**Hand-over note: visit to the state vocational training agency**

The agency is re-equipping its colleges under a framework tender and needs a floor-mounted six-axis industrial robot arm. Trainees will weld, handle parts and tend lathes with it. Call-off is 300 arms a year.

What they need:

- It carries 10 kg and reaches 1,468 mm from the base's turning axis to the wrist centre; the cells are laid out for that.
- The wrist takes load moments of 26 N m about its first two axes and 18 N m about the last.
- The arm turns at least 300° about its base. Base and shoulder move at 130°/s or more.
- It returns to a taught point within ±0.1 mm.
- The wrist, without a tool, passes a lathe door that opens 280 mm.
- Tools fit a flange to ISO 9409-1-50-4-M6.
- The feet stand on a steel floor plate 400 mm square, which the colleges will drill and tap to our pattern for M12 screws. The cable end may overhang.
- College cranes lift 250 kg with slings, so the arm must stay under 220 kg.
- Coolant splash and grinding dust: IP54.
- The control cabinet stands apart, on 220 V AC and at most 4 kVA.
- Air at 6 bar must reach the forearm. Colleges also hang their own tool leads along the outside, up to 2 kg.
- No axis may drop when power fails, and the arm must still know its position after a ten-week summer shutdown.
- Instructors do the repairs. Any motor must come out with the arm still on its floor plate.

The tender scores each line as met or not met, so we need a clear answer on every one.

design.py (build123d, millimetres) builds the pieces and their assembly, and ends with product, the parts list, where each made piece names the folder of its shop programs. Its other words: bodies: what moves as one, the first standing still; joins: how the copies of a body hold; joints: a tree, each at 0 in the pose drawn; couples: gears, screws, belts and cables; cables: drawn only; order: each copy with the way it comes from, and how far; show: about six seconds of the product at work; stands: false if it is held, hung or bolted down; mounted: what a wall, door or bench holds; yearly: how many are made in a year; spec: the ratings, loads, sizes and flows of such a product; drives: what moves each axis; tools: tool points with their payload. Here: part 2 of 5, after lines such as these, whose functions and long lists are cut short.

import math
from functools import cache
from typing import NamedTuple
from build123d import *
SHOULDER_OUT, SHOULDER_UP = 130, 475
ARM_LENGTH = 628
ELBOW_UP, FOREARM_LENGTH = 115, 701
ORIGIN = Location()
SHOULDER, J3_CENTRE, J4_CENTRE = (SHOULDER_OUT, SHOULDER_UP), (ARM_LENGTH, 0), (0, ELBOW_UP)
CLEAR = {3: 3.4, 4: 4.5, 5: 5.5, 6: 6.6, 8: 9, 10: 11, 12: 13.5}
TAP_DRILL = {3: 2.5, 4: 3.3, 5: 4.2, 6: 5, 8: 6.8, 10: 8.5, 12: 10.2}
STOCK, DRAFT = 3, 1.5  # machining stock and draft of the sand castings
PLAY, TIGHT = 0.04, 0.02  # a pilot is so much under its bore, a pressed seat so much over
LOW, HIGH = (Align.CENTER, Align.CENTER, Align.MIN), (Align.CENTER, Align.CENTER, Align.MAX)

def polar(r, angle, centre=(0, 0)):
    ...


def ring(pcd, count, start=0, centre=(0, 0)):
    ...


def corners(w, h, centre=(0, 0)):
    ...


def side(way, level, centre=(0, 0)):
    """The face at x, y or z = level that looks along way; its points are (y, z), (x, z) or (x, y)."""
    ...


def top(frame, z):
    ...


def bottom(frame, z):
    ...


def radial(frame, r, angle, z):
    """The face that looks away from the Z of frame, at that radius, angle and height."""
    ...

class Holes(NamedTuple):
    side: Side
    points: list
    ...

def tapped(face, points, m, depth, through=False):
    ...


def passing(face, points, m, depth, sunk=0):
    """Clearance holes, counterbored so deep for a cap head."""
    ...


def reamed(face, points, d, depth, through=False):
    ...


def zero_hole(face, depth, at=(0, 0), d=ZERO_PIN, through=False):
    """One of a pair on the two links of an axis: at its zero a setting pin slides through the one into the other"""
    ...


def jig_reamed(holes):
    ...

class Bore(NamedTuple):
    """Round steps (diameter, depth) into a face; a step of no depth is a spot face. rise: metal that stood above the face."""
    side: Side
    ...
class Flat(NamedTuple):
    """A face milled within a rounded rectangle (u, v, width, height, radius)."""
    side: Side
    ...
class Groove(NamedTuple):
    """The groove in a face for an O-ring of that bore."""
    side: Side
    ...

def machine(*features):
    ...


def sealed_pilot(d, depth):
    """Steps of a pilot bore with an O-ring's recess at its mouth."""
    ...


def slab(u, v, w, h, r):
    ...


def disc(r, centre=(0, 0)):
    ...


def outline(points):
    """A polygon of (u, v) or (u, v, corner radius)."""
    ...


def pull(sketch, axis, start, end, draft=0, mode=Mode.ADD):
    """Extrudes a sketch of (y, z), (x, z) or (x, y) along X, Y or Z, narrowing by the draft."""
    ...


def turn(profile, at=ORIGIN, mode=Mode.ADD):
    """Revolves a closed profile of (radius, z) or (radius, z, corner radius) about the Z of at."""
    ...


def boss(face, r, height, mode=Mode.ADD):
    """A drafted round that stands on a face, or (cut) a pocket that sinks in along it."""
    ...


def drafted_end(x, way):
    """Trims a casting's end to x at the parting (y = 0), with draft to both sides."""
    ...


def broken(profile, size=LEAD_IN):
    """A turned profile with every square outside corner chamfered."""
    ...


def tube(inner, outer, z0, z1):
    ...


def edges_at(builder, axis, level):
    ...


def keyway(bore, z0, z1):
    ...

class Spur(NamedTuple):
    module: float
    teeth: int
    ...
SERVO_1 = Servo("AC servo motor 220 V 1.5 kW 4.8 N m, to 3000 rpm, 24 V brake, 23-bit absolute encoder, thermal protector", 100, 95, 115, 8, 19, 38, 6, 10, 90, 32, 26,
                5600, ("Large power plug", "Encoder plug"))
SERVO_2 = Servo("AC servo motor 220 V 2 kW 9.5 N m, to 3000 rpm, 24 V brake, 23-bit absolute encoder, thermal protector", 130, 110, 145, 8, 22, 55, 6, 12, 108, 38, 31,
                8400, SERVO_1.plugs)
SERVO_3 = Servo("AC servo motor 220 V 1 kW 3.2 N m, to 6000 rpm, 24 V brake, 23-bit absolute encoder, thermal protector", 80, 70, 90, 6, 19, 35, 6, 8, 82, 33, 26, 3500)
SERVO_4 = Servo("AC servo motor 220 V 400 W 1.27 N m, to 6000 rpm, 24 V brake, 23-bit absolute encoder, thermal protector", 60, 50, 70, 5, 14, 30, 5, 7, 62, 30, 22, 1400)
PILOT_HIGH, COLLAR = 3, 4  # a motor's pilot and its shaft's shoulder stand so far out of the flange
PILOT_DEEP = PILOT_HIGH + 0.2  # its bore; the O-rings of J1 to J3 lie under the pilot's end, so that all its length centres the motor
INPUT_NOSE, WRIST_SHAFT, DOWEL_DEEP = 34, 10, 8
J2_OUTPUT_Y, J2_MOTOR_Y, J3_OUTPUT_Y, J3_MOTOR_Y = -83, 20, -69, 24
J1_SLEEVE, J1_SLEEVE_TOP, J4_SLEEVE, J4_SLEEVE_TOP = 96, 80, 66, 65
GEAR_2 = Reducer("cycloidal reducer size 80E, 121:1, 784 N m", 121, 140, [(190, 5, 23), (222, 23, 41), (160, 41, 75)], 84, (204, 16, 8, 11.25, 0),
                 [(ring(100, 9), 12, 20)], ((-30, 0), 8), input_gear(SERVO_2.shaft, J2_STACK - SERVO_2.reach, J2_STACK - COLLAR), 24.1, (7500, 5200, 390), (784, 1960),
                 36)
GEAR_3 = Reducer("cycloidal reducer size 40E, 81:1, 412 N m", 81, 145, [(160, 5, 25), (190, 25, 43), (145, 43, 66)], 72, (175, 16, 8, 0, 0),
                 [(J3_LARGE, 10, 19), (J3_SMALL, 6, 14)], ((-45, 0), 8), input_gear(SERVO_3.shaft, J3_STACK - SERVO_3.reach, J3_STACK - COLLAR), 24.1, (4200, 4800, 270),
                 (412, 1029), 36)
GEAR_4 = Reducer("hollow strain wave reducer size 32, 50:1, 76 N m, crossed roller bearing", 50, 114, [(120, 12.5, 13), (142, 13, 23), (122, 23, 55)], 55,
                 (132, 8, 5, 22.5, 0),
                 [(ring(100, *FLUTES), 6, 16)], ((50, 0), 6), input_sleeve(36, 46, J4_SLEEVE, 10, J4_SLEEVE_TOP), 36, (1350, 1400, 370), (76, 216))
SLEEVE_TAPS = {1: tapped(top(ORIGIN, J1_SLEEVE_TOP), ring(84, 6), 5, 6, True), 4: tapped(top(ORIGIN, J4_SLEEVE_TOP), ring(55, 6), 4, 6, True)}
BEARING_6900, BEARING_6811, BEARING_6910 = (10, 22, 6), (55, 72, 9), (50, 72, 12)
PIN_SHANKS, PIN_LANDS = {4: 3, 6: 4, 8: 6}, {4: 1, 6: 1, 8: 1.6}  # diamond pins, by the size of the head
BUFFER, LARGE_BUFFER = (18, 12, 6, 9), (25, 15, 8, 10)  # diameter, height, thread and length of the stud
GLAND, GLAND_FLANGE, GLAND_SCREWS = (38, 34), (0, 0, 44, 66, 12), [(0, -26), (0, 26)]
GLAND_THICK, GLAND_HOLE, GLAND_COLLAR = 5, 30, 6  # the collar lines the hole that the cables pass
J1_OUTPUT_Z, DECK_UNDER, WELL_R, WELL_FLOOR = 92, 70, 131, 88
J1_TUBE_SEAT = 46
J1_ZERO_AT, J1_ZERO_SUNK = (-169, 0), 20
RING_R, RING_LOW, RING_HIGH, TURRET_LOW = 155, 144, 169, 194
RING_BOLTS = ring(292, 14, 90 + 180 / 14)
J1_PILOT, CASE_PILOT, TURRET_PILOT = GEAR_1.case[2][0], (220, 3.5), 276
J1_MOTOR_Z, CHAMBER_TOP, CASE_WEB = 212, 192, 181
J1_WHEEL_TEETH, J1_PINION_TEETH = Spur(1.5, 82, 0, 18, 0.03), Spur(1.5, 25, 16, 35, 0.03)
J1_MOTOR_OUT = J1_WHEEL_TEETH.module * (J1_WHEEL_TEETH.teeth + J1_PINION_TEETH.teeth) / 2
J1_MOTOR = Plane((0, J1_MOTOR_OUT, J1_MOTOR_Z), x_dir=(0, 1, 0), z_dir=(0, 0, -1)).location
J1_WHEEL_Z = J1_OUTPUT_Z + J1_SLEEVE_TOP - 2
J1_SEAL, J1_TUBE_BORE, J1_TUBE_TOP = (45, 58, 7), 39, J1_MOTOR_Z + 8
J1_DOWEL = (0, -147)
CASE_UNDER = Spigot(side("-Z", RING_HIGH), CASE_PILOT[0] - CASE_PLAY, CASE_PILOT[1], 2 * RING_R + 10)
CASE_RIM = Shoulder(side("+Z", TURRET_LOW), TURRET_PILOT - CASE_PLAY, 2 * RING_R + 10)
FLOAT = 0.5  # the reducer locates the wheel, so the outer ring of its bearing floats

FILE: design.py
CASE_BEARING = Bore(side("-Z", CHAMBER_TOP - 1), [(90, 0), (BEARING_6811[1], BEARING_6811[2] + FLOAT), (66, BEARING_6811[2] + 2), (50, 22)], BEARING_6811[1])
CASE_PAD = Flat(side("+Z", J1_MOTOR_Z), (0, 30, 170, 240, 26))
CASE_SEAL = Bore(side("+Z", J1_MOTOR_Z), [(64, 0), (J1_SEAL[1], J1_SEAL[2])], J1_SEAL[1])
CASE_MOTOR = Bore(bottom(J1_MOTOR, 0), [(SERVO_1.square, 0), (SERVO_1.pilot, PILOT_DEEP), (44, 23)], SERVO_1.pilot)
J1_MOTOR_GROOVE = Groove(bottom(J1_MOTOR, PILOT_HIGH), 60)
CASE_MOTOR_TAPS = tapped(bottom(J1_MOTOR, 0), SERVO_1.bolts, 8, 13)
CASE_HOLES = passing(side("+Z", TURRET_LOW), RING_BOLTS, 8, TURRET_LOW - RING_HIGH)
CASE_DOWEL = reamed(side("+Z", TURRET_LOW), [J1_DOWEL], PIN_SHANKS[8], DOWEL_DEEP)
CASE_JACKS = tapped(side("-Z", RING_HIGH), ring(244, 4, 45), 8, CASE_WEB - RING_HIGH + 2, True)  # jacking screws lift the case off its pilot
CASE_GREASE = tapped(CASE_PAD.side, [(-54, -14)], 8, J1_MOTOR_Z - CHAMBER_TOP, True)  # the inlet, under the top cover
CASE_DRAINS = [Holes(radial(ORIGIN, RING_R, 90 + way * 720 / len(RING_BOLTS), CASE_WEB + 4.2), [(0, 0)], 8, 32, through=True) for way in (-1, 1)]
TIE_AT = Pos(63, 0, J1_MOTOR_Z)  # the leads of J1 and J2 are tied down here
TIE_TAP = tapped(top(TIE_AT, 0), [(0, 0)], 4, 8)


def chamber_outline():
    with BuildSketch() as sketch:
        Circle(68)
        with Locations((0, J1_MOTOR_OUT)):
            Circle(25)
        fillet(sketch.vertices().filter_by(lambda v: 20 < v.Y < J1_MOTOR_OUT - 5), 12)
    return sketch.sketch


@cache
def gear_case_skin():
    with BuildPart() as part:
        low, lip, pilot = RING_HIGH - CASE_PILOT[1] - STOCK, TURRET_LOW + 3, CASE_PILOT[0] / 2 + STOCK
        turn([(0, low), (pilot, low), (pilot + 1, RING_HIGH - STOCK), (RING_R + 0.3, RING_HIGH - STOCK), (RING_R - 0.3, lip), (130, lip),
              (128, CASE_WEB, 5), (0, CASE_WEB)])
        pull(disc(75), "Z", CASE_WEB - 1, J1_MOTOR_Z + STOCK, 2 * DRAFT)
        pull(slab(0, J1_MOTOR_OUT, 102, 102, 14), "Z", CASE_WEB - 1, J1_MOTOR_Z + STOCK, DRAFT)
        pull(disc(55, (0, J1_MOTOR_OUT)), "Z", CASE_WEB - 1, J1_MOTOR_Z + STOCK, DRAFT)
    return part.part


@cache
def gear_case_room():
    with BuildPart() as part:
        pull(chamber_outline(), "Z", RING_HIGH - 4 - STOCK, CHAMBER_TOP, 2 * DRAFT)
        boss(side("-Z", CHAMBER_TOP + 1), 42, 2 + STOCK, Mode.SUBTRACT)
    return part.part


@cache
def make_j1_gear_case():
    """Closes the J1 reducer and carries its motor, so that wheel and pinion are bored in one casting."""
    with BuildPart() as part:
        add(gear_case_skin())
        add(gear_case_room(), mode=Mode.SUBTRACT)
        machine(CASE_UNDER, CASE_RIM, CASE_BEARING, CASE_PAD, CASE_SEAL, CASE_MOTOR, J1_MOTOR_GROOVE, CASE_MOTOR_TAPS, CASE_HOLES, CASE_DOWEL, CASE_JACKS, CASE_GREASE,
                *CASE_DRAINS, TIE_TAP)
    return part.part


J1_TUBE = broken([(J1_TUBE_BORE / 2, DECK_UNDER - 5), (25, DECK_UNDER - 5), (25, DECK_UNDER), ((J1_TUBE_SEAT + 0.06) / 2, DECK_UNDER),
                  ((J1_TUBE_SEAT + 0.06) / 2, J1_OUTPUT_Z - 4),
                  (J1_SEAL[0] / 2, J1_OUTPUT_Z - 2), (J1_SEAL[0] / 2, J1_TUBE_TOP), (J1_TUBE_BORE / 2, J1_TUBE_TOP)])


def make_j1_cable_tube():
    with BuildPart() as part:
        turn(J1_TUBE)
    return part.part


def make_bell_mouth():
    """Pushed onto the tube's top, it keeps the cables off the steel edge"""
    bore, seat = J1_TUBE_BORE / 2 - 0.5, J1_SEAL[0] / 2 - TIGHT
    with BuildPart() as part:
        turn([(bore, 0), (seat, 0), (seat, -6), (seat + 4, -6), (seat + 4, 8, 1), (bore, 8, 6)])
    return part.part


J1_HUB, J1_HUB_SEAT = CHAMBER_TOP - 1 - J1_WHEEL_Z, BEARING_6811[0] + TIGHT / 2
J1_WHEEL = broken([(24, 2), (J1_SLEEVE / 2, 2), (J1_SLEEVE / 2, 0), (J1_WHEEL_TEETH.tip, 0), (J1_WHEEL_TEETH.tip, J1_WHEEL_TEETH.z1), (30, J1_WHEEL_TEETH.z1),
                   (30, J1_HUB),
                   (J1_HUB_SEAT / 2, J1_HUB), (J1_HUB_SEAT / 2, J1_HUB + BEARING_6811[2]), (24, J1_HUB + BEARING_6811[2])])
J1_WHEEL_HOLES = passing(top(ORIGIN, J1_WHEEL_TEETH.z1), SLEEVE_TAPS[1].points, 5, J1_WHEEL_TEETH.z1 - 2, 6)


def pinion_profile(servo, teeth, hub):
    return broken([(servo.shaft / 2, 0), (hub / 2, 0), (hub / 2, teeth.z0), (teeth.tip, teeth.z0), (teeth.tip, teeth.z1), (servo.shaft / 2, teeth.z1)], 0.3)


J1_PINION = pinion_profile(SERVO_1, J1_PINION_TEETH, 32)


def wheel(profile, teeth, holes):
    with BuildPart() as part:
        turn(profile)
        machine(holes, teeth)
    return part.part


def pinion(profile, teeth, servo):
    with BuildPart() as part:
        turn(profile)
        keyway(servo.shaft, 0, teeth.z1)
        machine(teeth)
    return part.part


def make_j1_wheel():
    return wheel(J1_WHEEL, J1_WHEEL_TEETH, J1_WHEEL_HOLES)


def make_j1_pinion():
    return pinion(J1_PINION, J1_PINION_TEETH, SERVO_1)


# ================================================================ turret
TURRET_R, TURRET_TOP, TURRET_WALL = 162, 364, 10
SLOPE_FROM, SLOPE = -55, 21  # the deck falls toward the rear from here
DECK_HALF, NEAR_FALL, FAR_FALL = 170, 4, 30
TURRET_SIDE = [(-175, TURRET_LOW - 6), (175, TURRET_LOW - 6), (175, 236), (50, TURRET_TOP, 40), (SLOPE_FROM, TURRET_TOP, 25),
               (-175, TURRET_TOP - 120 * math.tan(math.radians(SLOPE)))]
BAY_Y, BAY_Z, BAY_HALF, PORT_X = -167, 305, 48, 18
BAY = [(-124, BAY_Z - BAY_HALF, 47), (146, BAY_Z - BAY_HALF, 19), (80, BAY_Z + BAY_HALF, 28), (-124, BAY_Z + BAY_HALF, 47)]
BAY_ROOT = [(-126, BAY_Z - BAY_HALF - 10, 50), (168, BAY_Z - BAY_HALF - 16, 20), (78, TURRET_TOP - 8, 34), (-126, TURRET_TOP - 8, 52)]
BAY_HEEL = [(-129, BAY_Z - BAY_HALF - 14, 53), (175, BAY_Z - BAY_HALF - 20, 23), (80, TURRET_TOP - 5, 37), (-129, TURRET_TOP - 5, 55)]
BAY_LOBE, BAY_LOBE_Y = [(70, 225), (186, 225, 23), (94, 345), (70, 345)], -120
BAY_OPENING = [(-108, BAY_Z - 33, 32), (116, BAY_Z - 33, 8), (71, BAY_Z + 33, 16), (-108, BAY_Z + 33, 32)]
BAY_SCREWS = [(-117, BAY_Z), *((x, BAY_Z + v) for x in (-77, PORT_X - 11, PORT_X + 11) for v in (-41, 41)), (79, 338), (121, 270)]
PORT, PORT_PCD = 44, 60
J2_BOSS_R, J2_SEAT_Y = 118, J2_OUTPUT_Y + GEAR_2.flange[2]
J2_GEAR = side("+Y", J2_OUTPUT_Y, SHOULDER).at()
J2_MOTOR = Plane((SHOULDER_OUT, J2_MOTOR_Y, SHOULDER_UP), x_dir=(0, 0, -1), z_dir=(0, -1, 0)).location
LUG_X, LUG_R, LUG_LOW, LUG_HIGH = 181, 14, 184, 222
MOTOR_WELL = (34, 330, 180, 160, 14)  # the open corner where the J1 motor stands
UPRIGHT_POCKET = [(100, 338, 5), (178, 350, 5), (158, 272, 5)]
BRACKET_AT = Pos(0, 0, TURRET_TOP) * Rot(math.degrees(math.atan2(NEAR_FALL, DECK_HALF)), 0, 0) * Pos(-27, -72, 0)
LID_AT = Pos(SLOPE_FROM, -6, TURRET_TOP) * Rot(0, -SLOPE, 0) * Pos(-46, 0, 1)
LID, LID_PITCH = (84, 76, 3), (72, 64)
REAR_TAB = (-168, 209, 28, 22, 4)
REAR_STOP = [(13, 471), (-9, 450, 4), (12, 400), (30, 440)]  # the lower arm's rear buffer lands on its upper side, the front one on the upright
J2_ZERO_ANGLE, J2_ZERO_Y = -8.5, -9  # from the lower arm's axis, and across
WELL_SILL_X = 88  # here the conduit's bracket stands on the sill of the open corner
SILL = Pos(WELL_SILL_X, 175, MOTOR_WELL[1] - MOTOR_WELL[3] / 2) * Rot(-DRAFT, 0, 0) * Pos(0, -175, 0)
SILL_TAPS = tapped(top(SILL, 0), [(u, round(math.sqrt((TURRET_R - TURRET_WALL / 2) ** 2 - (WELL_SILL_X + u) ** 2))) for u in (-11, 11)], 5, 10)

TURRET_SEAT = Bore(side("-Z", TURRET_LOW), [(2 * TURRET_R + 2, 0), (TURRET_PILOT, 26)], TURRET_PILOT, TURRET_LOW - LUG_LOW + 2 * STOCK)
TURRET_TAPS = tapped(side("-Z", TURRET_LOW), RING_BOLTS, 8, 18)
TURRET_DOWEL = reamed(side("-Z", TURRET_LOW), [J1_DOWEL], 8, DOWEL_DEEP + 1)
LUG_FACE = Flat(side("-Z", LUG_LOW), (LUG_X - 2, 0, 56, 48, 11))
LUG_TAP = tapped(LUG_FACE.side, [(LUG_X - 1, 0)], 12, LUG_HIGH - LUG_LOW + 1, True)
J2_SEAT = Bore(bottom(J2_GEAR, GEAR_2.flange[2]), [(2 * J2_BOSS_R - 8, 0), *sealed_pilot(GEAR_2.case[2][0], 36), (124, 46), (50, 63)], GEAR_2.case[2][0])
J2_TAPS = tapped(J2_SEAT.side, GEAR_2.bolt_ring, 8, 20)
J2_TOOLING = Holes(J2_SEAT.side, GEAR_2.bolt_ring[::2], TAP_DRILL[8], J2_MOTOR_Y + STOCK - J2_SEAT_Y,
                   through=True)  # hold the casting while the motor's seat is cut
J2_MOTOR_SEAT = Bore(bottom(J2_MOTOR, 0), [(172, 0), (SERVO_2.pilot, PILOT_DEEP)], SERVO_2.pilot)
J2_MOTOR_GROOVE = Groove(bottom(J2_MOTOR, PILOT_HIGH), 70)
J2_MOTOR_TAPS = tapped(J2_MOTOR_SEAT.side, SERVO_2.bolts, 8, 16)
J2_GREASE = tapped(J2_MOTOR_SEAT.side, [(0, 74), (0, -74)], 8, 27, True)
BAY_FACE = Flat(side("-Y", BAY_Y), (10, BAY_Z, 300, 130, 21))
BAY_TAPS = tapped(BAY_FACE.side, BAY_SCREWS, 4, 9)
BRACKET_TAPS = tapped(top(BRACKET_AT, 0), [(-21, 13), (21, 13)], 4, 7)
LID_FACE = Flat(top(LID_AT, 0), (-2, 0, LID[0] + 12, LID[1] + 12, 9), 12)
LID_WINDOW = Flat(top(LID_AT, -16), (0, 0, 58, 50, 9), 17)
LID_TAPS = tapped(LID_FACE.side, corners(*LID_PITCH), 4, 7)
J1_ZERO_HOLE = zero_hole(side("-Z", REAR_TAB[1] - REAR_TAB[3] / 2), REAR_TAB[3], J1_ZERO_AT, through=True)
J2_AXIS = side("-Y", 0, SHOULDER).at()
J2_ZERO_SEAT = jig_reamed(zero_hole(radial(J2_AXIS, J2_BOSS_R, 90 + J2_ZERO_ANGLE, -J2_ZERO_Y), 7))
EYE_SEAT = Bore(radial(J2_AXIS, J2_BOSS_R - 2, 90 + SLOPE, 10), [(32, 0)])  # an eyebolt DIN 580 M12 (340 kg) lifts the folded robot, and is then taken out
EYE_TAP = tapped(EYE_SEAT.side, [(0, 0)], 12, 24)


def upright_outline():
    with BuildSketch() as sketch:
        with Locations(SHOULDER):
            Circle(J2_BOSS_R)
        with BuildLine():
            Polyline((-50, TURRET_TOP - 8), (-50, 300), (60, 238), (164, 238))
            ThreePointArc((164, 238), (171, 305), polar(J2_BOSS_R - 2, -46, SHOULDER))
            Line(polar(J2_BOSS_R - 2, -46, SHOULDER), polar(J2_BOSS_R - 2, 192, SHOULDER))
            ThreePointArc(polar(J2_BOSS_R - 2, 192, SHOULDER), (-2, 390), (-50, TURRET_TOP - 8))
        make_face()
    return sketch.sketch


def both_ways(sketch, near, far, draft=DRAFT, mode=Mode.ADD):
    """A sketch of (x, z) on the parting at y = 0, drawn out to both sides."""
    with BuildPart() as halves:
        pull(sketch, "Y", 0, near, draft)
        pull(sketch, "Y", 0, far, draft)
    add(halves.part, mode=mode)


def deck(section):
    """A section of (x, z) drawn out to both sides; its roof falls a little to the near side, and more to the far one."""
    for y, fall in ((-DECK_HALF, NEAR_FALL), (DECK_HALF, FAR_FALL)):
        lowered = [(x, z - fall * (z > 300) - 4 * (200 < z <= 300) + 3 * (z < 200), *r) for x, z, *r in section]
        loft([side("-Y", at).frame * outline(points).face() for at, points in ((0, section), (y, lowered))], ruled=True)


@cache
def turret_skin():
    with BuildPart() as part:
        deck(TURRET_SIDE)
        Cylinder(TURRET_R, 800, mode=Mode.INTERSECT)
        fillet(part.edges().filter_by(lambda e: (e @ 0.5).Z > 215 and abs((e @ 0.5).Y) > 1 and abs(math.hypot((e @ 0.5).X, (e @ 0.5).Y) - TURRET_R) < 0.01), 6)
        loft([side("-Y", -118).frame * outline(BAY_ROOT).face(), side("-Y", BAY_Y - STOCK).frame * outline(BAY).face()], ruled=True)
        loft([side("-Y", -118).frame * outline(BAY_ROOT).face(), side("-Y", 0).frame * outline(BAY_HEEL).face()], ruled=True)
        both_ways(upright_outline(), J2_SEAT_Y - STOCK, J2_MOTOR_Y + STOCK)
        pull(outline([(150, -LUG_R - 3), (LUG_X + LUG_R, -LUG_R, LUG_R - 1), (LUG_X + LUG_R, LUG_R, LUG_R - 1), (150, LUG_R + 3)]), "Z", TURRET_LOW, LUG_HIGH)
        pull(outline([(RING_R + 3, -LUG_R - 1), (LUG_X + LUG_R, -LUG_R, LUG_R - 1), (LUG_X + LUG_R, LUG_R, LUG_R - 1), (RING_R + 3, LUG_R + 1)]), "Z", LUG_LOW - STOCK,
             TURRET_LOW)
        both_ways(slab(*REAR_TAB), -7, 7)
        both_ways(outline(REAR_STOP), -34, J2_MOTOR_Y)
        pull(outline(BAY_LOBE), "Y", J2_SEAT_Y + 2, BAY_LOBE_Y, DRAFT)
        pad = [(LID_AT * Pos(u, 0, v)).position for u, v in corners(LID[0] + 2, 14, (0, STOCK - 7))]
        both_ways(outline([(p.X, p.Z) for p in pad]), LID_AT.position.Y - LID[1] / 2, LID_AT.position.Y + LID[1] / 2)
        r = GEAR_2.case[2][0] / 2 - STOCK
        turn([(0, STOCK + 1), (r, STOCK + 1), (r - 1, -33, 4), (60, -33), (59, -41, 4), (0, -41)], J2_SEAT.side.at(), Mode.SUBTRACT)
        pull(outline(UPRIGHT_POCKET), "Y", J2_SEAT_Y - STOCK - 1, J2_SEAT_Y + 12, 5, Mode.SUBTRACT)
        pull(slab(*MOTOR_WELL), "Y", 175, J2_MOTOR_Y + STOCK + 1, DRAFT, Mode.SUBTRACT)
    return part.part


@cache
def turret_room():
    inside = TURRET_R - TURRET_WALL
    with BuildPart() as part:
        deck([(-175, 150), (162, 150), (162, 232), (45, TURRET_TOP - 12, 28), (SLOPE_FROM + 2, TURRET_TOP - 12, 14), (-175, TURRET_SIDE[-1][1] - 13)])
        turn([(0, TURRET_LOW - 30), (TURRET_PILOT / 2 - STOCK, TURRET_LOW - 30), (TURRET_PILOT / 2 - STOCK, TURRET_LOW + 22), (inside, TURRET_LOW + 38, 8), (inside, 400),
              (0, 400)], mode=Mode.INTERSECT)
        pull(outline(BAY_OPENING), "Y", -60, BAY_Y - 25)
    return part.part


@cache
def make_turret():
    with BuildPart() as part:
        add(turret_skin())
        add(turret_room(), mode=Mode.SUBTRACT)
        machine(TURRET_SEAT, TURRET_TAPS, TURRET_DOWEL, LUG_FACE, LUG_TAP, J2_SEAT, J2_TAPS, J2_TOOLING, J2_MOTOR_SEAT, J2_MOTOR_GROOVE, J2_MOTOR_TAPS, J2_GREASE,
                BAY_FACE, BAY_TAPS, BRACKET_TAPS, SILL_TAPS, LID_FACE, LID_WINDOW, LID_TAPS, J1_ZERO_HOLE, J2_ZERO_SEAT, EYE_SEAT, EYE_TAP)
    return part.part


SIDE_COVER_AT, COVER_SHEET = side("-Y", BAY_Y).at(), 3
SIDE_COVER_HOLES = passing(top(ORIGIN, COVER_SHEET), BAY_SCREWS, 4, COVER_SHEET)
PORT_TAPS = tapped(top(ORIGIN, COVER_SHEET), ring(PORT_PCD, 6, 0, (PORT_X, BAY_Z)), 3, COVER_SHEET, True)  # for the flange of a tool's conduit


def make_side_cover():
    with BuildPart() as part:
        with BuildSketch():
            add(outline(BAY))
            with Locations((PORT_X, BAY_Z)):
                Circle(PORT / 2, mode=Mode.SUBTRACT)
        extrude(amount=COVER_SHEET)
        machine(SIDE_COVER_HOLES, PORT_TAPS)
    return part.part


def make_top_cover():
    with BuildPart() as part:
        pull(slab(0, 0, *LID[:2], 8), "Z", 0, LID[2])
        machine(passing(top(ORIGIN, LID[2]), LID_TAPS.points, 4, LID[2]))
    return part.part


TIE_MOUNT, TIE_FOOT, TIE, TIE_LOW = (18, 14, 8), 2, (4.8, 1.2), 5
TIE_WAYS = (5, 12.9), (3.5, 20.6), (-5, 12.9), (-4.5, 20.6)  # x and z of the four leads
TIE_LOOP = [(-10, TIE_LOW + TIE[1], 0.8), (10, TIE_LOW + TIE[1], 0.8), (9.3, 23.9, 4), (-9.3, 23.9, 4)]


def make_tie_mount():
    with BuildPart() as part:
        pull(slab(0, 0, *TIE_MOUNT[:2], 2), "Z", 0, TIE_MOUNT[2])
        with Locations((0, 0, TIE_LOW - 0.2)):
            Box(TIE_MOUNT[0], TIE[0] + 0.6, TIE[1] + 0.2, align=LOW, mode=Mode.SUBTRACT)
        machine(Holes(top(ORIGIN, TIE_MOUNT[2]), [(0, 0)], CLEAR[4], TIE_MOUNT[2], through=True, sink=(8.5, TIE_MOUNT[2] - TIE_FOOT)))
    return part.part


def make_cable_tie():
    """The band as it lies round the leads; its head is left undrawn"""
    with BuildPart() as part:
        pull(offset(outline(TIE_LOOP), TIE[1], mode=Mode.PRIVATE), "Y", -TIE[0] / 2, TIE[0] / 2)
        pull(outline(TIE_LOOP), "Y", -TIE[0] / 2, TIE[0] / 2, mode=Mode.SUBTRACT)
    return part.part


# Bent strips: the middle line of the sheet, and the width of each leg
SHEET, STRAP = 2, 30


def strip(path, width, thick=SHEET):
    """A strip of sheet along a path of (y, z), as wide along X; inside, its bends have a radius of one thickness."""
    with BuildSketch(Plane.YZ) as section:
        with BuildLine():
            FilletPolyline(*path, radius=1.5 * thick)
        trace(line_width=thick)
    extrude(section.sketch, amount=width / 2, both=True)


BRACKET_PATH = [(22, 1), (1, 1), (1, 72), (27, 72), (27, 56), (46, 56)]
BRACKET_FOOT, BRACKET_TAB = (0, 14, 54, 16, 5), (-9, 39, 60, 14, 2)
BRACKET_HOLES = [passing(top(ORIGIN, SHEET), BRACKET_TAPS.points, 4, SHEET), passing(side("-Y", 0), [(9, 31), (9, 61)], 5, SHEET)]


def make_cable_bracket():
    with BuildPart() as part:
        strip(BRACKET_PATH, STRAP)
        pull(slab(*BRACKET_FOOT), "Z", 0, SHEET)
        pull(slab(*BRACKET_TAB), "Z", BRACKET_PATH[-1][1] - SHEET / 2, BRACKET_PATH[-1][1] + SHEET / 2)
        machine(*BRACKET_HOLES)
    return part.part


# The bracket where the conduit leaves the turret
GLAND_PLATE, SILL_GLAND_Y, SILL_GLAND_Z = 4, 154, 44
CONDUIT_BRACKET_PATH = [(114, GLAND_PLATE / 2), (SILL_GLAND_Y, GLAND_PLATE / 2), (SILL_GLAND_Y, SILL_GLAND_Z + 35)]
SILL_GLAND_TAPS = tapped(side("+Y", SILL_GLAND_Y + GLAND_PLATE / 2, (0, SILL_GLAND_Z)), GLAND_SCREWS, 4, GLAND_PLATE, True)
CONDUIT_BRACKET_HOLES = [passing(top(ORIGIN, GLAND_PLATE), SILL_TAPS.points, 5, GLAND_PLATE), Holes(SILL_GLAND_TAPS.side, [(0, 0)], GLAND_HOLE, GLAND_PLATE, through=True)]


def make_conduit_bracket():
    with BuildPart() as part:
        strip(CONDUIT_BRACKET_PATH, GLAND_FLANGE[2], GLAND_PLATE)
        machine(*CONDUIT_BRACKET_HOLES, SILL_GLAND_TAPS)
    return part.part


# ================================================================ lower arm (x along it from J2)
ARM_FACE, ARM_PARTING, ARM_BACK, ARM_WALL = -165, -108, -86, 9
SHOULDER_R, ELBOW_R, WAIST = 118, 85, 70
SHOULDER_BLEND, ELBOW_BLEND = 250, 350
EDGE_WIDE, EDGE_DEEP = 23, 15  # the bevel round the outer face
SHOULDER_RECESS, DISC_Y, DISC, J2_WEB_Y = 93, -127, (82, 4), -107
ELBOW_RECESS, J3_WEB_Y = 76, -87
NOSE_FROM, NOSE_Y = 552, -122  # the face falls from here to the elbow end
PADS, PAD, PAD_PITCH = (154, 497), (26, 62, 4), 35
PAD_BOSS = 8  # the wall is so much thicker behind each pad, so that its holes are blind and the hollow stays dry
HATCH_X, HATCH, HATCH_PITCH = 241, (68, 62, 2), (55, 49)
FLANK_PADS, FLANK_PAD_Y = (150, 0, 46, 147, 3), (-138, -100)
ARM_PORTS, ARM_PORT = (220, 400), 36
ARM_ROOM = (128, 520)
J3_GEAR = side("+Y", J3_OUTPUT_Y).at()
ARM_J2, ARM_J3 = side("+Y", J2_OUTPUT_Y).at(), Pos(ARM_LENGTH, 0, 0) * J3_GEAR
STRAP_SCREWS, DISC_BOLT = ([(52, -22), (52, 22)], [(67, -22), (67, 22)]), (-74, 0)
ELBOW_STRAP_X, ELBOW_STRAP_PITCH = 535, (16, 46)
# The end stops stand on the arm's back, and each meets its buffer about 1.5 degrees past the range
J3_ZERO = 10  # at J3's zero the forearm stands so far above square, which keeps the folded wrist off the shoulder
FOLD_LUG = polar(113, 180, J3_CENTRE)
BACK_LUG, BACK_LUG_Y = [(529, 67), (548, 54), (534, 33), (515, 46)], -55
POST_OUT, POST_BLEND = 188, 5  # both J2 buffers push their post away from the axis, so it is deep that way and blended into the arm
POST, POST_Y, POST_ROOT = [(126, -10), (150, 13), (POST_OUT, 3), (POST_OUT, -50), (157, -50), (142, -24)], -2, (147, 0, 98, 150, 10)
J3_ZERO_R, J3_ZERO_ANGLE, ZERO_BOSS_R = 116, -75, 8  # on the elbow


def lug_side(a, b, along, y):
    """The drafted side of a lug on the arm's back, so far along from its corner a to the next, at that height."""
    way = (Vector(b) - Vector(a)).normalized()
    x, z, _ = Vector(a) + way * along
    return top(Pos(x, LUG_FOOT, z) * Rot(0, -math.degrees(math.atan2(way.Y, way.X)), 0) * Rot(-DRAFT, 0, 0) * Pos(0, y - LUG_FOOT, 0), 0)


LUG_FOOT = ARM_BACK - 7
J2_BUFFER_TAPS = [tapped(lug_side(*POST[k:k + 2], along, -20), [(0, 0)], LARGE_BUFFER[2], 12) for k, along in ((0, 17), (4, 15.5))]
BACK_BUFFER_TAP = tapped(lug_side(*BACK_LUG[:2], 11.5, -67), [(0, 0)], BUFFER[2], 11)
J2_ZERO_HOLE = zero_hole(radial(side("-Y", 0).at(), POST_OUT + 1, J2_ZERO_ANGLE, -J2_ZERO_Y), 53, through=True)
J3_ZERO_SEAT = zero_hole(side("+Y", J3_OUTPUT_Y), 8, polar(J3_ZERO_R, J3_ZERO_ANGLE + J3_ZERO - 90, J3_CENTRE))

J2_FLANGE = Bore(top(ARM_J2, 3), [(176, 0), (GEAR_2.output, 3)], GEAR_2.output)
J3_FLANGE = Bore(top(ARM_J3, 3), [(176, 0), (GEAR_3.output, 3)], GEAR_3.output)
J2_DOWEL = reamed(top(ARM_J2, 0), [GEAR_2.dowel[0]], PIN_SHANKS[8], DOWEL_DEEP)
J3_DOWEL = reamed(top(ARM_J3, 0), [GEAR_3.dowel[0]], PIN_SHANKS[8], DOWEL_DEEP)
GLAND_SEATS = [Flat(side("+Y", ARM_BACK - 1, (x, 0)), (0, 0, GLAND_FLANGE[2] + 8, GLAND_FLANGE[3] + 8, GLAND_FLANGE[4] + 4)) for x in ARM_PORTS]
PORT_BORES = [Bore(seat.side, [(ARM_PORT, ARM_WALL + 1)]) for seat in GLAND_SEATS]
ARM_GLAND_TAPS = tapped(side("+Y", ARM_BACK - 1), [(x + u, v) for x in ARM_PORTS for u, v in GLAND_SCREWS], 4, ARM_WALL - 1, True)
ARM_EARTH_AT = HATCH_X + 13, 0  # a boss under the hatch
ARM_EARTH_SPOT = Holes(side("-Y", ARM_BACK - ARM_WALL - 8), [ARM_EARTH_AT], TAP_DRILL[5], 2, sink=(12, 1))
ARM_EARTH_TAP = tapped(ARM_EARTH_SPOT.side.lifted(-1), [ARM_EARTH_AT], 5, 11)
DISC_SEAT = Bore(side("-Y", DISC_Y), [(2 * DISC[0] + 4, 0), (124, J2_WEB_Y - DISC_Y)])
J2_BOLTS = passing(bottom(ARM_J2, J2_WEB_Y - J2_OUTPUT_Y), GEAR_2.taps[0][0], 12, J2_OUTPUT_Y - J2_WEB_Y)._replace(d=14.5)  # ISO 273, coarse
DISC_TAPS = [tapped(DISC_SEAT.side, STRAP_SCREWS[1], 4, 10), tapped(DISC_SEAT.side, [DISC_BOLT], 8, 14)]
J3_FLOOR = Bore(side("-Y", J3_WEB_Y, J3_CENTRE), [(2 * ELBOW_RECESS - 8, 0)], rise=4 * STOCK)
J3_BOLTS = [passing(bottom(ARM_J3, J3_WEB_Y - J3_OUTPUT_Y), points, m, J3_OUTPUT_Y - J3_WEB_Y) for points, m, _ in GEAR_3.taps]
HATCH_SEAT = Flat(side("-Y", ARM_FACE + 1, (HATCH_X, 0)), (0, 0, HATCH[0] + 1, HATCH[1] + 1, 9.5), 2)
HATCH_TAPS = tapped(HATCH_SEAT.side, corners(*HATCH_PITCH), 4, ARM_WALL - 1, True)
PAD_FACES = [Flat(side("-Y", ARM_FACE - PAD[2], (x, 0)), (0, 0, PAD[0] + 10, PAD[1] + 10, 11)) for x in PADS]
PAD_TAPS = tapped(side("-Y", ARM_FACE - PAD[2]), [(x, v * PAD_PITCH / 2) for x in PADS for v in (-1, 1)], 8, 13)  # for the clamps of a tool's conduit
ELBOW_STRAP_SEAT = Flat(side("-Y", ARM_FACE + 1, (ELBOW_STRAP_X, 0)), (8, 0, 48, 60, 5), 2)
ELBOW_STRAP_TAPS = tapped(ELBOW_STRAP_SEAT.side, corners(*ELBOW_STRAP_PITCH), 4, 10)
# Under the strap, two holes hold the casting's elbow end down on the mill
ARM_TOOLING = [passing(side("-Y", ARM_FACE, (ELBOW_STRAP_X, 0)), [(0, -9), (0, 9)], 6, ARM_BACK - ARM_FACE),
               Holes(side("-Y", ARM_FACE, (ELBOW_STRAP_X, 0)), [(0, -9), (0, 9)], J2_BOLTS.d, 8)]


def arm_outline():
    reach = [math.sqrt((r + blend) ** 2 - (WAIST + blend) ** 2) for r, blend in ((SHOULDER_R, SHOULDER_BLEND), (ELBOW_R, ELBOW_BLEND))]
    with BuildSketch() as sketch:
        with BuildLine():
            for way in (1, -1):
                a, b = Vector(reach[0], way * WAIST), Vector(ARM_LENGTH - reach[1], way * WAIST)
                on = Vector(a.X, way * (WAIST + SHOULDER_BLEND)).normalized() * SHOULDER_R
                off = Vector(ARM_LENGTH, 0) + Vector(-reach[1], way * (WAIST + ELBOW_BLEND)).normalized() * ELBOW_R
                RadiusArc((-SHOULDER_R, 0), on, way * SHOULDER_R)
                RadiusArc(on, a, -way * SHOULDER_BLEND)
                Line(a, b)
                RadiusArc(b, off, -way * ELBOW_BLEND)
                RadiusArc(off, (ARM_LENGTH + ELBOW_R, 0), way * ELBOW_R)
        make_face()
    return sketch.sketch

@cache
def arm_skin():
    with BuildPart() as front:
        pull(arm_outline(), "Y", ARM_PARTING, ARM_FACE, 2)
        face = front.faces().sort_by(Axis.Y)[0]
        chamfer(face.edges(), EDGE_WIDE, EDGE_DEEP, reference=face)
        fillet(edges_at(front, "Y", ARM_FACE) + edges_at(front, "Y", min(v.Y for v in front.vertices() if v.Y > ARM_FACE + 1)), 16)
    with BuildPart() as part:
        pull(arm_outline(), "Y", ARM_PARTING, ARM_BACK, 2)
        fillet(edges_at(part, "Y", ARM_BACK), 14)
        add(front.part)
        nose = [(NOSE_FROM - 30, ARM_FACE - 15), (ARM_LENGTH + 5, NOSE_Y - 7, 150), (ARM_LENGTH + 100, NOSE_Y), (ARM_LENGTH + 100, ARM_FACE - 15)]
        pull(outline(nose), "Z", -100, 100, mode=Mode.SUBTRACT)
        boss(side("+Y", ARM_BACK - 1), 82, J2_OUTPUT_Y + 3 + STOCK - ARM_BACK + 1)
        boss(side("+Y", ARM_BACK - 16, J3_CENTRE), ELBOW_R - 3, J3_OUTPUT_Y + 3 + STOCK - ARM_BACK + 16)
        boss(side("+Y", ARM_BACK - 3, FOLD_LUG), 13, 41)
        boss(side("+Y", LUG_FOOT, J3_ZERO_SEAT.points[0]), ZERO_BOSS_R, J3_OUTPUT_Y - LUG_FOOT)
        for lug, y in ((POST, POST_Y), (BACK_LUG, BACK_LUG_Y)):
            pull(outline([(*p, 3) for p in lug]), "Y", LUG_FOOT, y, DRAFT)
        post = outline(POST).face()
        fillet(edges_at(part, "Y", ARM_BACK).filter_by(lambda e: post.is_inside(((e @ 0.5).X, (e @ 0.5).Z))), POST_BLEND)
        for y in FLANK_PAD_Y:
            pull(slab(*FLANK_PADS), "Y", ARM_PARTING, y, 2)
        for x in PADS:
            pull(slab(x, 0, *PAD[:2], PAD[0] / 2 - 0.5), "Y", ARM_FACE + 2, ARM_FACE - PAD[2] - STOCK, 5)
        r, deep = SHOULDER_RECESS, DISC_Y - STOCK - ARM_FACE
        turn([(0, 2), (r, 2), (r - 4, -deep, 4), (60, -deep), (59, ARM_FACE - J2_WEB_Y + STOCK), (0, ARM_FACE - J2_WEB_Y + STOCK)], side("-Y", ARM_FACE).at(),
             Mode.SUBTRACT)
        turn([(82.5, 1), (83.5, -21, 5), (99, -21, 5), (100, 1)], side("+Y", ARM_BACK).at(), Mode.SUBTRACT)  # evens the wall behind the disc
    return part.part


def elbow_recess():
    """The well of the J3 screws, formed by a core."""
    with BuildPart() as part:
        r, deep = ELBOW_RECESS, J3_WEB_Y - STOCK - ARM_FACE
        turn([(0, 15), (r - 1, 15), (r + 0.5, -45), (r - 2.5, -deep, 2), (0, -deep)], side("-Y", ARM_FACE, J3_CENTRE).at())
    return part.part


@cache
def arm_room():
    """The cored hollow, with the necks that hold the core: the hatch and the two cable ports."""
    with BuildPart() as part:
        section = [(ARM_FACE + ARM_WALL, WAIST - 29, 8), (ARM_FACE + 22, WAIST - ARM_WALL - 1, 8), (ARM_BACK - ARM_WALL, WAIST - ARM_WALL - 1, 8)]
        pull(outline([*section, *((y, -z, r) for y, z, r in reversed(section))]), "X", ARM_ROOM[0] - 30, ARM_ROOM[1])
        pull(disc(SHOULDER_RECESS + 15), "Y", ARM_FACE, ARM_BACK, mode=Mode.SUBTRACT)
        pull(slab(*POST_ROOT), "Y", ARM_BACK, ARM_BACK - 20, mode=Mode.SUBTRACT)
        boss(side("-Y", ARM_BACK, ARM_EARTH_AT), 9, ARM_WALL + 8, Mode.SUBTRACT)
        for x in PADS:
            pull(slab(x, 0, *PAD[:2], PAD[0] / 2 - 0.5), "Y", ARM_FACE, ARM_FACE + ARM_WALL + PAD_BOSS, 5, Mode.SUBTRACT)
        pull(slab(HATCH_X, 0, 46, 40, 12), "Y", ARM_FACE + 12, ARM_FACE - 22, DRAFT)
        for x in ARM_PORTS:
            boss(side("+Y", ARM_BACK - 12, (x, 0)), ARM_PORT / 2 - 2, 36)
    return part.part


@cache
def make_lower_arm():
    with BuildPart() as part:
        add(arm_skin())
        add([arm_room(), elbow_recess()], mode=Mode.SUBTRACT)
        machine(J2_FLANGE, J3_FLANGE, J2_DOWEL, J3_DOWEL, *GLAND_SEATS, *PORT_BORES, DISC_SEAT, J2_BOLTS, *DISC_TAPS, J3_FLOOR, *J3_BOLTS, HATCH_SEAT, HATCH_TAPS,
                *PAD_FACES, PAD_TAPS, ELBOW_STRAP_SEAT, ELBOW_STRAP_TAPS, *ARM_TOOLING, ARM_GLAND_TAPS, ARM_EARTH_SPOT, ARM_EARTH_TAP, *J2_BUFFER_TAPS, BACK_BUFFER_TAP,
                J2_ZERO_HOLE, J3_ZERO_SEAT)
        with Locations(*ARM_TOOLING[1].places(-ARM_TOOLING[1].depth)):
            Cone(0, J2_BOLTS.d / 2, 0.3 * J2_BOLTS.d, align=HIGH, mode=Mode.SUBTRACT)  # the drill's point
    return part.part


def make_hatch():
    with BuildPart() as part:
        pull(slab(0, 0, *HATCH[:2], 9), "Z", 0, HATCH[2])
        machine(passing(top(ORIGIN, HATCH[2]), HATCH_TAPS.points, 4, HATCH[2]))
    return part.part


CLAMP_RING = 78, 122, 4


def make_j2_clamp_ring():
    """Spreads the nine M12 heads' force over the aluminium."""
    with BuildPart() as part:
        turn(tube(*CLAMP_RING[:2], 0, CLAMP_RING[2]))
        machine(passing(top(ORIGIN, CLAMP_RING[2]), J2_BOLTS.points, 12, CLAMP_RING[2]))
    return part.part


DISC_STRAP_TAPS = tapped(top(ORIGIN, DISC[1]), STRAP_SCREWS[0], 4, DISC[1], True)


def make_shoulder_disc():
    with BuildPart() as part:
        pull(disc(DISC[0]), "Z", 0, DISC[1])
        machine(DISC_STRAP_TAPS, passing(top(ORIGIN, DISC[1]), STRAP_SCREWS[1], 4, DISC[1]), passing(top(ORIGIN, DISC[1]), [DISC_BOLT], 8, DISC[1]))
    return part.part


# The straps take the ties of a tool's conduit; their own y runs along the arm
SHOULDER_STRAP_AT = DISC_SEAT.side.at(lift=DISC[1]) * Rot(0, 0, -90)
SHOULDER_STRAP_PATH, SHOULDER_STRAP_FOOT = [(47, 1), (82, 1), (82, 29), (12, 29)], (0, 60, 54, 28, 2)
SHOULDER_STRAP_TIES = [(u, v) for u in (-8, 8) for v in (23, 43, 63)]
ELBOW_STRAP_AT = ELBOW_STRAP_SEAT.side.at() * Rot(0, 0, -90)
TONGUE, TONGUE_ANGLE = 92, 18
ELBOW_STRAP_PATH, ELBOW_STRAP_FOOT = [(-13, 1), (22, 1), polar(TONGUE, -TONGUE_ANGLE, (22, 1))], (0, 0, 56, 28, 2)
TONGUE_TIES = [(u, v) for u in (-8, 8) for v in (30, 53, 76)]


def strap_screws(points):
    return passing(top(ORIGIN, SHEET), [(-v, u) for u, v in points], 4, SHEET)


SHOULDER_STRAP_HOLES = [strap_screws(sum(STRAP_SCREWS, [])), passing(top(ORIGIN, SHOULDER_STRAP_PATH[-1][1] + SHEET / 2), SHOULDER_STRAP_TIES, 3, SHEET)]
ELBOW_STRAP_HOLES = [strap_screws(ELBOW_STRAP_TAPS.points), passing(top(Pos(0, *ELBOW_STRAP_PATH[1]) * Rot(-TONGUE_ANGLE, 0, 0), SHEET / 2), TONGUE_TIES, 3, SHEET)]


def make_shoulder_strap():
    with BuildPart() as part:
        strip(SHOULDER_STRAP_PATH, STRAP)
        pull(slab(*SHOULDER_STRAP_FOOT), "Z", 0, SHEET)
        machine(*SHOULDER_STRAP_HOLES)
    return part.part


def make_elbow_strap():
    with BuildPart() as part:
        strip(ELBOW_STRAP_PATH, STRAP)
        pull(slab(*ELBOW_STRAP_FOOT), "Z", 0, SHEET)
        machine(*ELBOW_STRAP_HOLES)
    return part.part


# ================================================================ elbow (x along the forearm from J3)
J3_BOSS_R, J3_LIP_Y, J3_SEAT_Y = 108, -44, J3_OUTPUT_Y + GEAR_3.flange[2]
BOX_BACK, BOX_FRONT, BOX_NEAR, BOX_TOP, BOX_WALL = 11, 101, -80, 153, 7
NOSE_R, NOSE_BACK, NOSE_FRONT = 80, 92, 153
J4_OUTPUT_X, PARTITION = 165, (72, 84)
J4_GEAR = side("-X", J4_OUTPUT_X, J4_CENTRE).at()
J4_WHEEL_TEETH, J4_PINION_TEETH = Spur(1, 104, 0, 16, 0.05), Spur(1, 46, 9, 27, 0.05)
J4_MOTOR_ANGLE = -30
J4_MOTOR_AT = polar(J4_WHEEL_TEETH.module * (J4_WHEEL_TEETH.teeth + J4_PINION_TEETH.teeth) / 2, J4_MOTOR_ANGLE, J4_CENTRE)
J4_MOTOR = side("+X", PARTITION[0], J4_MOTOR_AT).at()
J3_MOTOR = side("-Y", J3_MOTOR_Y).at()
J4_TUBE_SEAT, J4_TUBE_BORE, J4_SEAL = 31, 26, (32, 42, 5)
WRIST_WAYS = *((5, polar(8, a)) for a in (135, 45, -45, -135)), (6, (0, 0))  # down the J4 tube: two leads each for J5 and J6, and the hose
ELBOW_PORT_AT, ELBOW_PORT, ELBOW_PORT_PCD = (53, 120), 42, 56
GUSSET, GUSSET_HALF = [(96, -44), (NOSE_FRONT - 3, 45), (NOSE_FRONT - 3, 80), (60, 60)], 56
BUFFER_AT = (115, -55)
J4_PAD_Y = 97  # the side of the J4 motor's pad
ELBOW_LID, LID_THICK, LID_PADS = (BOX_BACK, PARTITION[1] - 5), 13, 3
FEED_AT, FEED, HOOD_UP, HOOD_HIGH = (46, ELBOW_UP), (44, 26, 30), 12, 33  # the harness connector

J3_SEAT = Bore(bottom(J3_GEAR, GEAR_3.flange[2]), [(GEAR_3.flange[0] + 4, 0), *sealed_pilot(GEAR_3.case[2][0], 25), (114, 32), (44, 51)], GEAR_3.case[2][0],
               J3_SEAT_Y - BOX_NEAR + 4)
J3_TAPS = tapped(J3_SEAT.side, GEAR_3.bolt_ring, 8, 20)
ELBOW_BACK = [Flat(side("+Y", J3_MOTOR_Y), area) for area in ((-28, 24, 194, 294, 11), (66, -45, 46, 156, 11))]
J3_MOTOR_SEAT = Bore(bottom(J3_MOTOR, 0), [(SERVO_3.square, 0), (SERVO_3.pilot, PILOT_DEEP)], SERVO_3.pilot)
J3_MOTOR_GROOVE = Groove(bottom(J3_MOTOR, PILOT_HIGH), 54)
J3_MOTOR_TAPS = tapped(J3_MOTOR_SEAT.side, SERVO_3.bolts, 6, 13)
J3_GREASE = tapped(J3_MOTOR_SEAT.side, [(-62, 0), (0, -62)], 8, 26, True)
J4_MOTOR_FACE = Flat(side("+Y", J3_MOTOR_Y), (PARTITION[0] - 14, J4_MOTOR_AT[1] + 16, 28, 150, 11), 80)
J4_MOTOR_SEAT = Bore(bottom(J4_MOTOR, 0), [(SERVO_4.pilot + 2, 0), (SERVO_4.pilot, 37)], SERVO_4.pilot, 0.5)
J4_MOTOR_TAPS = tapped(J4_MOTOR_SEAT.side, SERVO_4.bolts, 5, 14)
J4_SEAT = Bore(side("+X", NOSE_FRONT, J4_CENTRE),
               [(2 * NOSE_R + 8, 0), (GEAR_4.flange[0], 11), (GEAR_4.case[2][0] + 1, 44), (J4_TUBE_SEAT, NOSE_FRONT - PARTITION[0] + 1)], GEAR_4.flange[0])
J4_TAPS = tapped(bottom(J4_GEAR, GEAR_4.flange[2]), GEAR_4.bolt_ring, 5, 16)
# Three of these are drilled through from behind, to screw the casting down by its nose on the mill
J4_TOOLING = Holes(side("-X", NOSE_BACK - 2), [(at.position.Y, at.position.Z) for at in J4_TAPS.places()[5:]], TAP_DRILL[5], 36, through=True)
ELBOW_PORT_BORE = Bore(side("-Y", BOX_NEAR, ELBOW_PORT_AT), [(ELBOW_PORT, BOX_WALL + 4)], rise=2)
ELBOW_PORT_TAPS = tapped(ELBOW_PORT_BORE.side, ring(ELBOW_PORT_PCD, 6), 3, 8)
ELBOW_LID_SEAT = Flat(side("+Z", BOX_TOP), (ELBOW_LID[1] - 54.5, -10, 110, 170, 11), 50)
ELBOW_LID_TAPS = tapped(ELBOW_LID_SEAT.side, [(x, y) for x in (ELBOW_LID[0] + 6, ELBOW_LID[1] - 6) for y in (BOX_NEAR + 6, J3_MOTOR_Y - 6)], 4, 10)
FEED_HOLE = Flat(side("+Y", J3_MOTOR_Y - 12, FEED_AT), (0, 0, FEED[0] - 8, FEED[1], 9), 13)
FEED_TAPS = tapped(side("+Y", J3_MOTOR_Y, FEED_AT), [(0, -17.5), (0, 32.5)], 3, BOX_WALL, True)
BUFFER_SEAT = Bore(side("-Z", -3, BUFFER_AT), [(BUFFER[0] + 2, 0)])
BUFFER_TAP = tapped(BUFFER_SEAT.side, [(0, 0)], 6, 10, True)
J3_ZERO_HOLE = zero_hole(side("-Y", J3_LIP_Y), 4 - J3_LIP_Y, polar(J3_ZERO_R, J3_ZERO_ANGLE), through=True)
J4_PAD_FACE = Flat(side("+Y", J4_PAD_Y), (94, J4_MOTOR_AT[1], 76, 92, 11))
J4_PAD_TAPS = tapped(J4_PAD_FACE.side, [(95, 103), (111, 103)], 5, 10)
J4_GREASE = [tapped(side("+Z", ELBOW_UP + NOSE_R), [(107, 0)], 6, 24, True), tapped(J4_PAD_FACE.side, [(100, J4_MOTOR_AT[1])], 6, 11, True)]  # in and out
BOX_WEEP = Holes(side("+Y", J3_MOTOR_Y), [(64, 84)], TAP_DRILL[8], 16)


@cache
def elbow_skin():
    far = J3_MOTOR_Y + STOCK
    with BuildPart() as part:
        both_ways(disc(J3_BOSS_R), J3_LIP_Y, far)
        both_ways(outline([(BOX_BACK - 1, 60), (BOX_FRONT + 1, 42, 6), (BOX_FRONT + 1, BOX_TOP + 17, 4), (ELBOW_LID[1] - 2, BOX_TOP + 17),
                           (ELBOW_LID[1] - 2, BOX_TOP + STOCK + 1), (BOX_BACK - 1, BOX_TOP + STOCK + 1)]), BOX_NEAR, far, 1)
        turn([(0, ELBOW_LID[1] - 3), (62, ELBOW_LID[1] - 1.5), (63, NOSE_BACK - 2), (NOSE_R, NOSE_BACK - 1), (NOSE_R, NOSE_FRONT + 9), (0, NOSE_FRONT + 9)],
             side("+X", 0, J4_CENTRE).at())
        drafted_end(NOSE_FRONT + STOCK + 1, 1)
        pull(slab((PARTITION[0] - STOCK + 119) / 2, J4_MOTOR_AT[1], 119 - PARTITION[0] + STOCK + 2, 68, 4), "Y", 0, J4_PAD_Y + STOCK, 1)
        both_ways(disc(ZERO_BOSS_R + 3, polar(J3_ZERO_R - 3, J3_ZERO_ANGLE)), J3_LIP_Y + 1, J3_LIP_Y + J3_ZERO_HOLE.depth)
        both_ways(outline(GUSSET), -30, 12)
        low, high = map(Vector, GUSSET[:2])
        along = (high - low).normalized()
        outward = Vector(along.Y, -along.X)
        for start, near, y in ((-8, J3_LIP_Y + 2, J3_MOTOR_Y), (12, -1, GUSSET_HALF), (56, -GUSSET_HALF, 1)):
            a, b = low + along * start + outward * 1.5, high + outward * 1.5
            both_ways(outline([tuple(p)[:2] for p in (a, b, b + Vector(0, 24), a - outward * 12.5)]), near, y)
        pull(slab(BUFFER_AT[0] - 2, 1, 36, 14, 2), "Y", 0, BUFFER_AT[1] - 11, 1)
        for z in (-14, 18):
            pull(slab(BOX_FRONT + 10, ELBOW_UP + z, 20, 22, 4), "Y", -60, BOX_NEAR - 3, 8)
        turn([(0, 0), (GEAR_3.case[2][0] / 2 - STOCK - 1, 0), (GEAR_3.case[2][0] / 2 - STOCK, -J3_SEAT_Y - 1), (GEAR_3.flange[0] / 2 - 2, -J3_SEAT_Y - 1),
              (GEAR_3.flange[0] / 2, 90), (0, 90)], side("-Y", -4).at(), Mode.SUBTRACT)
    return part.part


@cache
def elbow_room():
    """The cable box and the J4 gear chamber, one core held at the lid and at the nose."""
    with BuildPart() as part:
        pull(slab((BOX_BACK + BOX_WALL + PARTITION[0]) / 2, (BOX_NEAR + J3_MOTOR_Y) / 2, PARTITION[0] - BOX_BACK - BOX_WALL, J3_MOTOR_Y - BOX_NEAR - 2 * BOX_WALL, 14),
             "Z", 70, BOX_TOP + 24)
        pull(disc(J3_BOSS_R - 5), "Y", -90, 30, mode=Mode.SUBTRACT)
        r = GEAR_4.case[2][0] / 2 - STOCK
        turn([(0, 60), (12, 60), (12, PARTITION[1]), (r - 2, PARTITION[1], 2), (r - 1, 108), (r, NOSE_FRONT + 25), (0, NOSE_FRONT + 25)], side("+X", 0, J4_CENTRE).at())
        pull(disc(SERVO_4.pilot / 2 - STOCK, J4_MOTOR_AT), "X", PARTITION[0] + STOCK, PARTITION[0] + J4_MOTOR_SEAT.steps[-1][1] - STOCK)
    return part.part


@cache
def make_elbow_housing():
    with BuildPart() as part:
        add(elbow_skin())
        add(elbow_room(), mode=Mode.SUBTRACT)
        machine(J3_SEAT, J3_TAPS, *ELBOW_BACK, J4_MOTOR_FACE, J3_MOTOR_SEAT, J3_MOTOR_TAPS, J3_GREASE, J4_MOTOR_SEAT, J4_MOTOR_TAPS, J4_SEAT, J4_TAPS, J4_TOOLING,
                ELBOW_PORT_BORE, ELBOW_PORT_TAPS, ELBOW_LID_SEAT, ELBOW_LID_TAPS, FEED_HOLE, FEED_TAPS, BUFFER_SEAT, BUFFER_TAP, J3_MOTOR_GROOVE, J3_ZERO_HOLE,
                J4_PAD_FACE, J4_PAD_TAPS, *J4_GREASE, BOX_WEEP)
    return part.part


LID_OUTLINE = (sum(ELBOW_LID) / 2, (BOX_NEAR + J3_MOTOR_Y) / 2, ELBOW_LID[1] - ELBOW_LID[0], J3_MOTOR_Y - BOX_NEAR, 3)
LID_VALLEY = Flat(side("+Z", LID_THICK), (LID_OUTLINE[0], LID_OUTLINE[1], 30, 140, 11), LID_PADS + 1)
LID_HOLLOW = Flat(side("-Z", 8), (*LID_OUTLINE[:2], 48, 74, 11), 9)
ELBOW_LID_HOLES = passing(side("+Z", LID_THICK + LID_PADS), ELBOW_LID_TAPS.points, 4, LID_THICK + LID_PADS, 5)


def make_elbow_lid():
    with BuildPart() as part:
        pull(slab(*LID_OUTLINE), "Z", 0, LID_THICK + LID_PADS)
        machine(LID_VALLEY, LID_HOLLOW, ELBOW_LID_HOLES)
    return part.part


def make_elbow_junction():
    """A bulkhead connector: the hood outside takes the harness and the J3 and J4 leads, the block inside the wrist's."""
    with BuildPart() as part:
        (_, low), (_, high) = FEED_TAPS.points
        pull(slab(0, -(low + high) / 2, FEED[0], high - low + 8, 3), "Z", 0, 3)
        pull(slab(0, -HOOD_UP, FEED[0], HOOD_HIGH, 4), "Z", 3, FEED[2])
        pull(slab(0, 0, FEED[0] - 9, FEED[1] - 1, 8.5), "Z", 0, -FEED[2] - 6)
        machine(passing(top(ORIGIN, 3), [(u, -v) for u, v in FEED_TAPS.points], 3, 3))
    return part.part


# The plate that holds the conduit's end, so that the junction carries no load; its x and y are the elbow's x and z
ELBOW_GLAND = FEED_AT[0], 142
CONDUIT_PLATE = [(12, 120, 5), (87, 120, 4), (87, 95, 5), (119, 95, 5), (119, 130, 8), (85, 164, 8), (12, 164, 5)]
CONDUIT_PLATE_AT = side("-Y", J4_PAD_Y + GLAND_PLATE).at()
ELBOW_GLAND_TAPS = tapped(bottom(Pos(*ELBOW_GLAND) * Rot(0, 0, 90), 0), GLAND_SCREWS, 4, GLAND_PLATE, True)


def make_conduit_plate():
    with BuildPart() as part:
        pull(outline(CONDUIT_PLATE), "Z", 0, GLAND_PLATE)
        pull(disc(GLAND_HOLE / 2, ELBOW_GLAND), "Z", 0, GLAND_PLATE, mode=Mode.SUBTRACT)
        machine(ELBOW_GLAND_TAPS, passing(top(ORIGIN, GLAND_PLATE), J4_PAD_TAPS.points, 5, GLAND_PLATE))
    return part.part
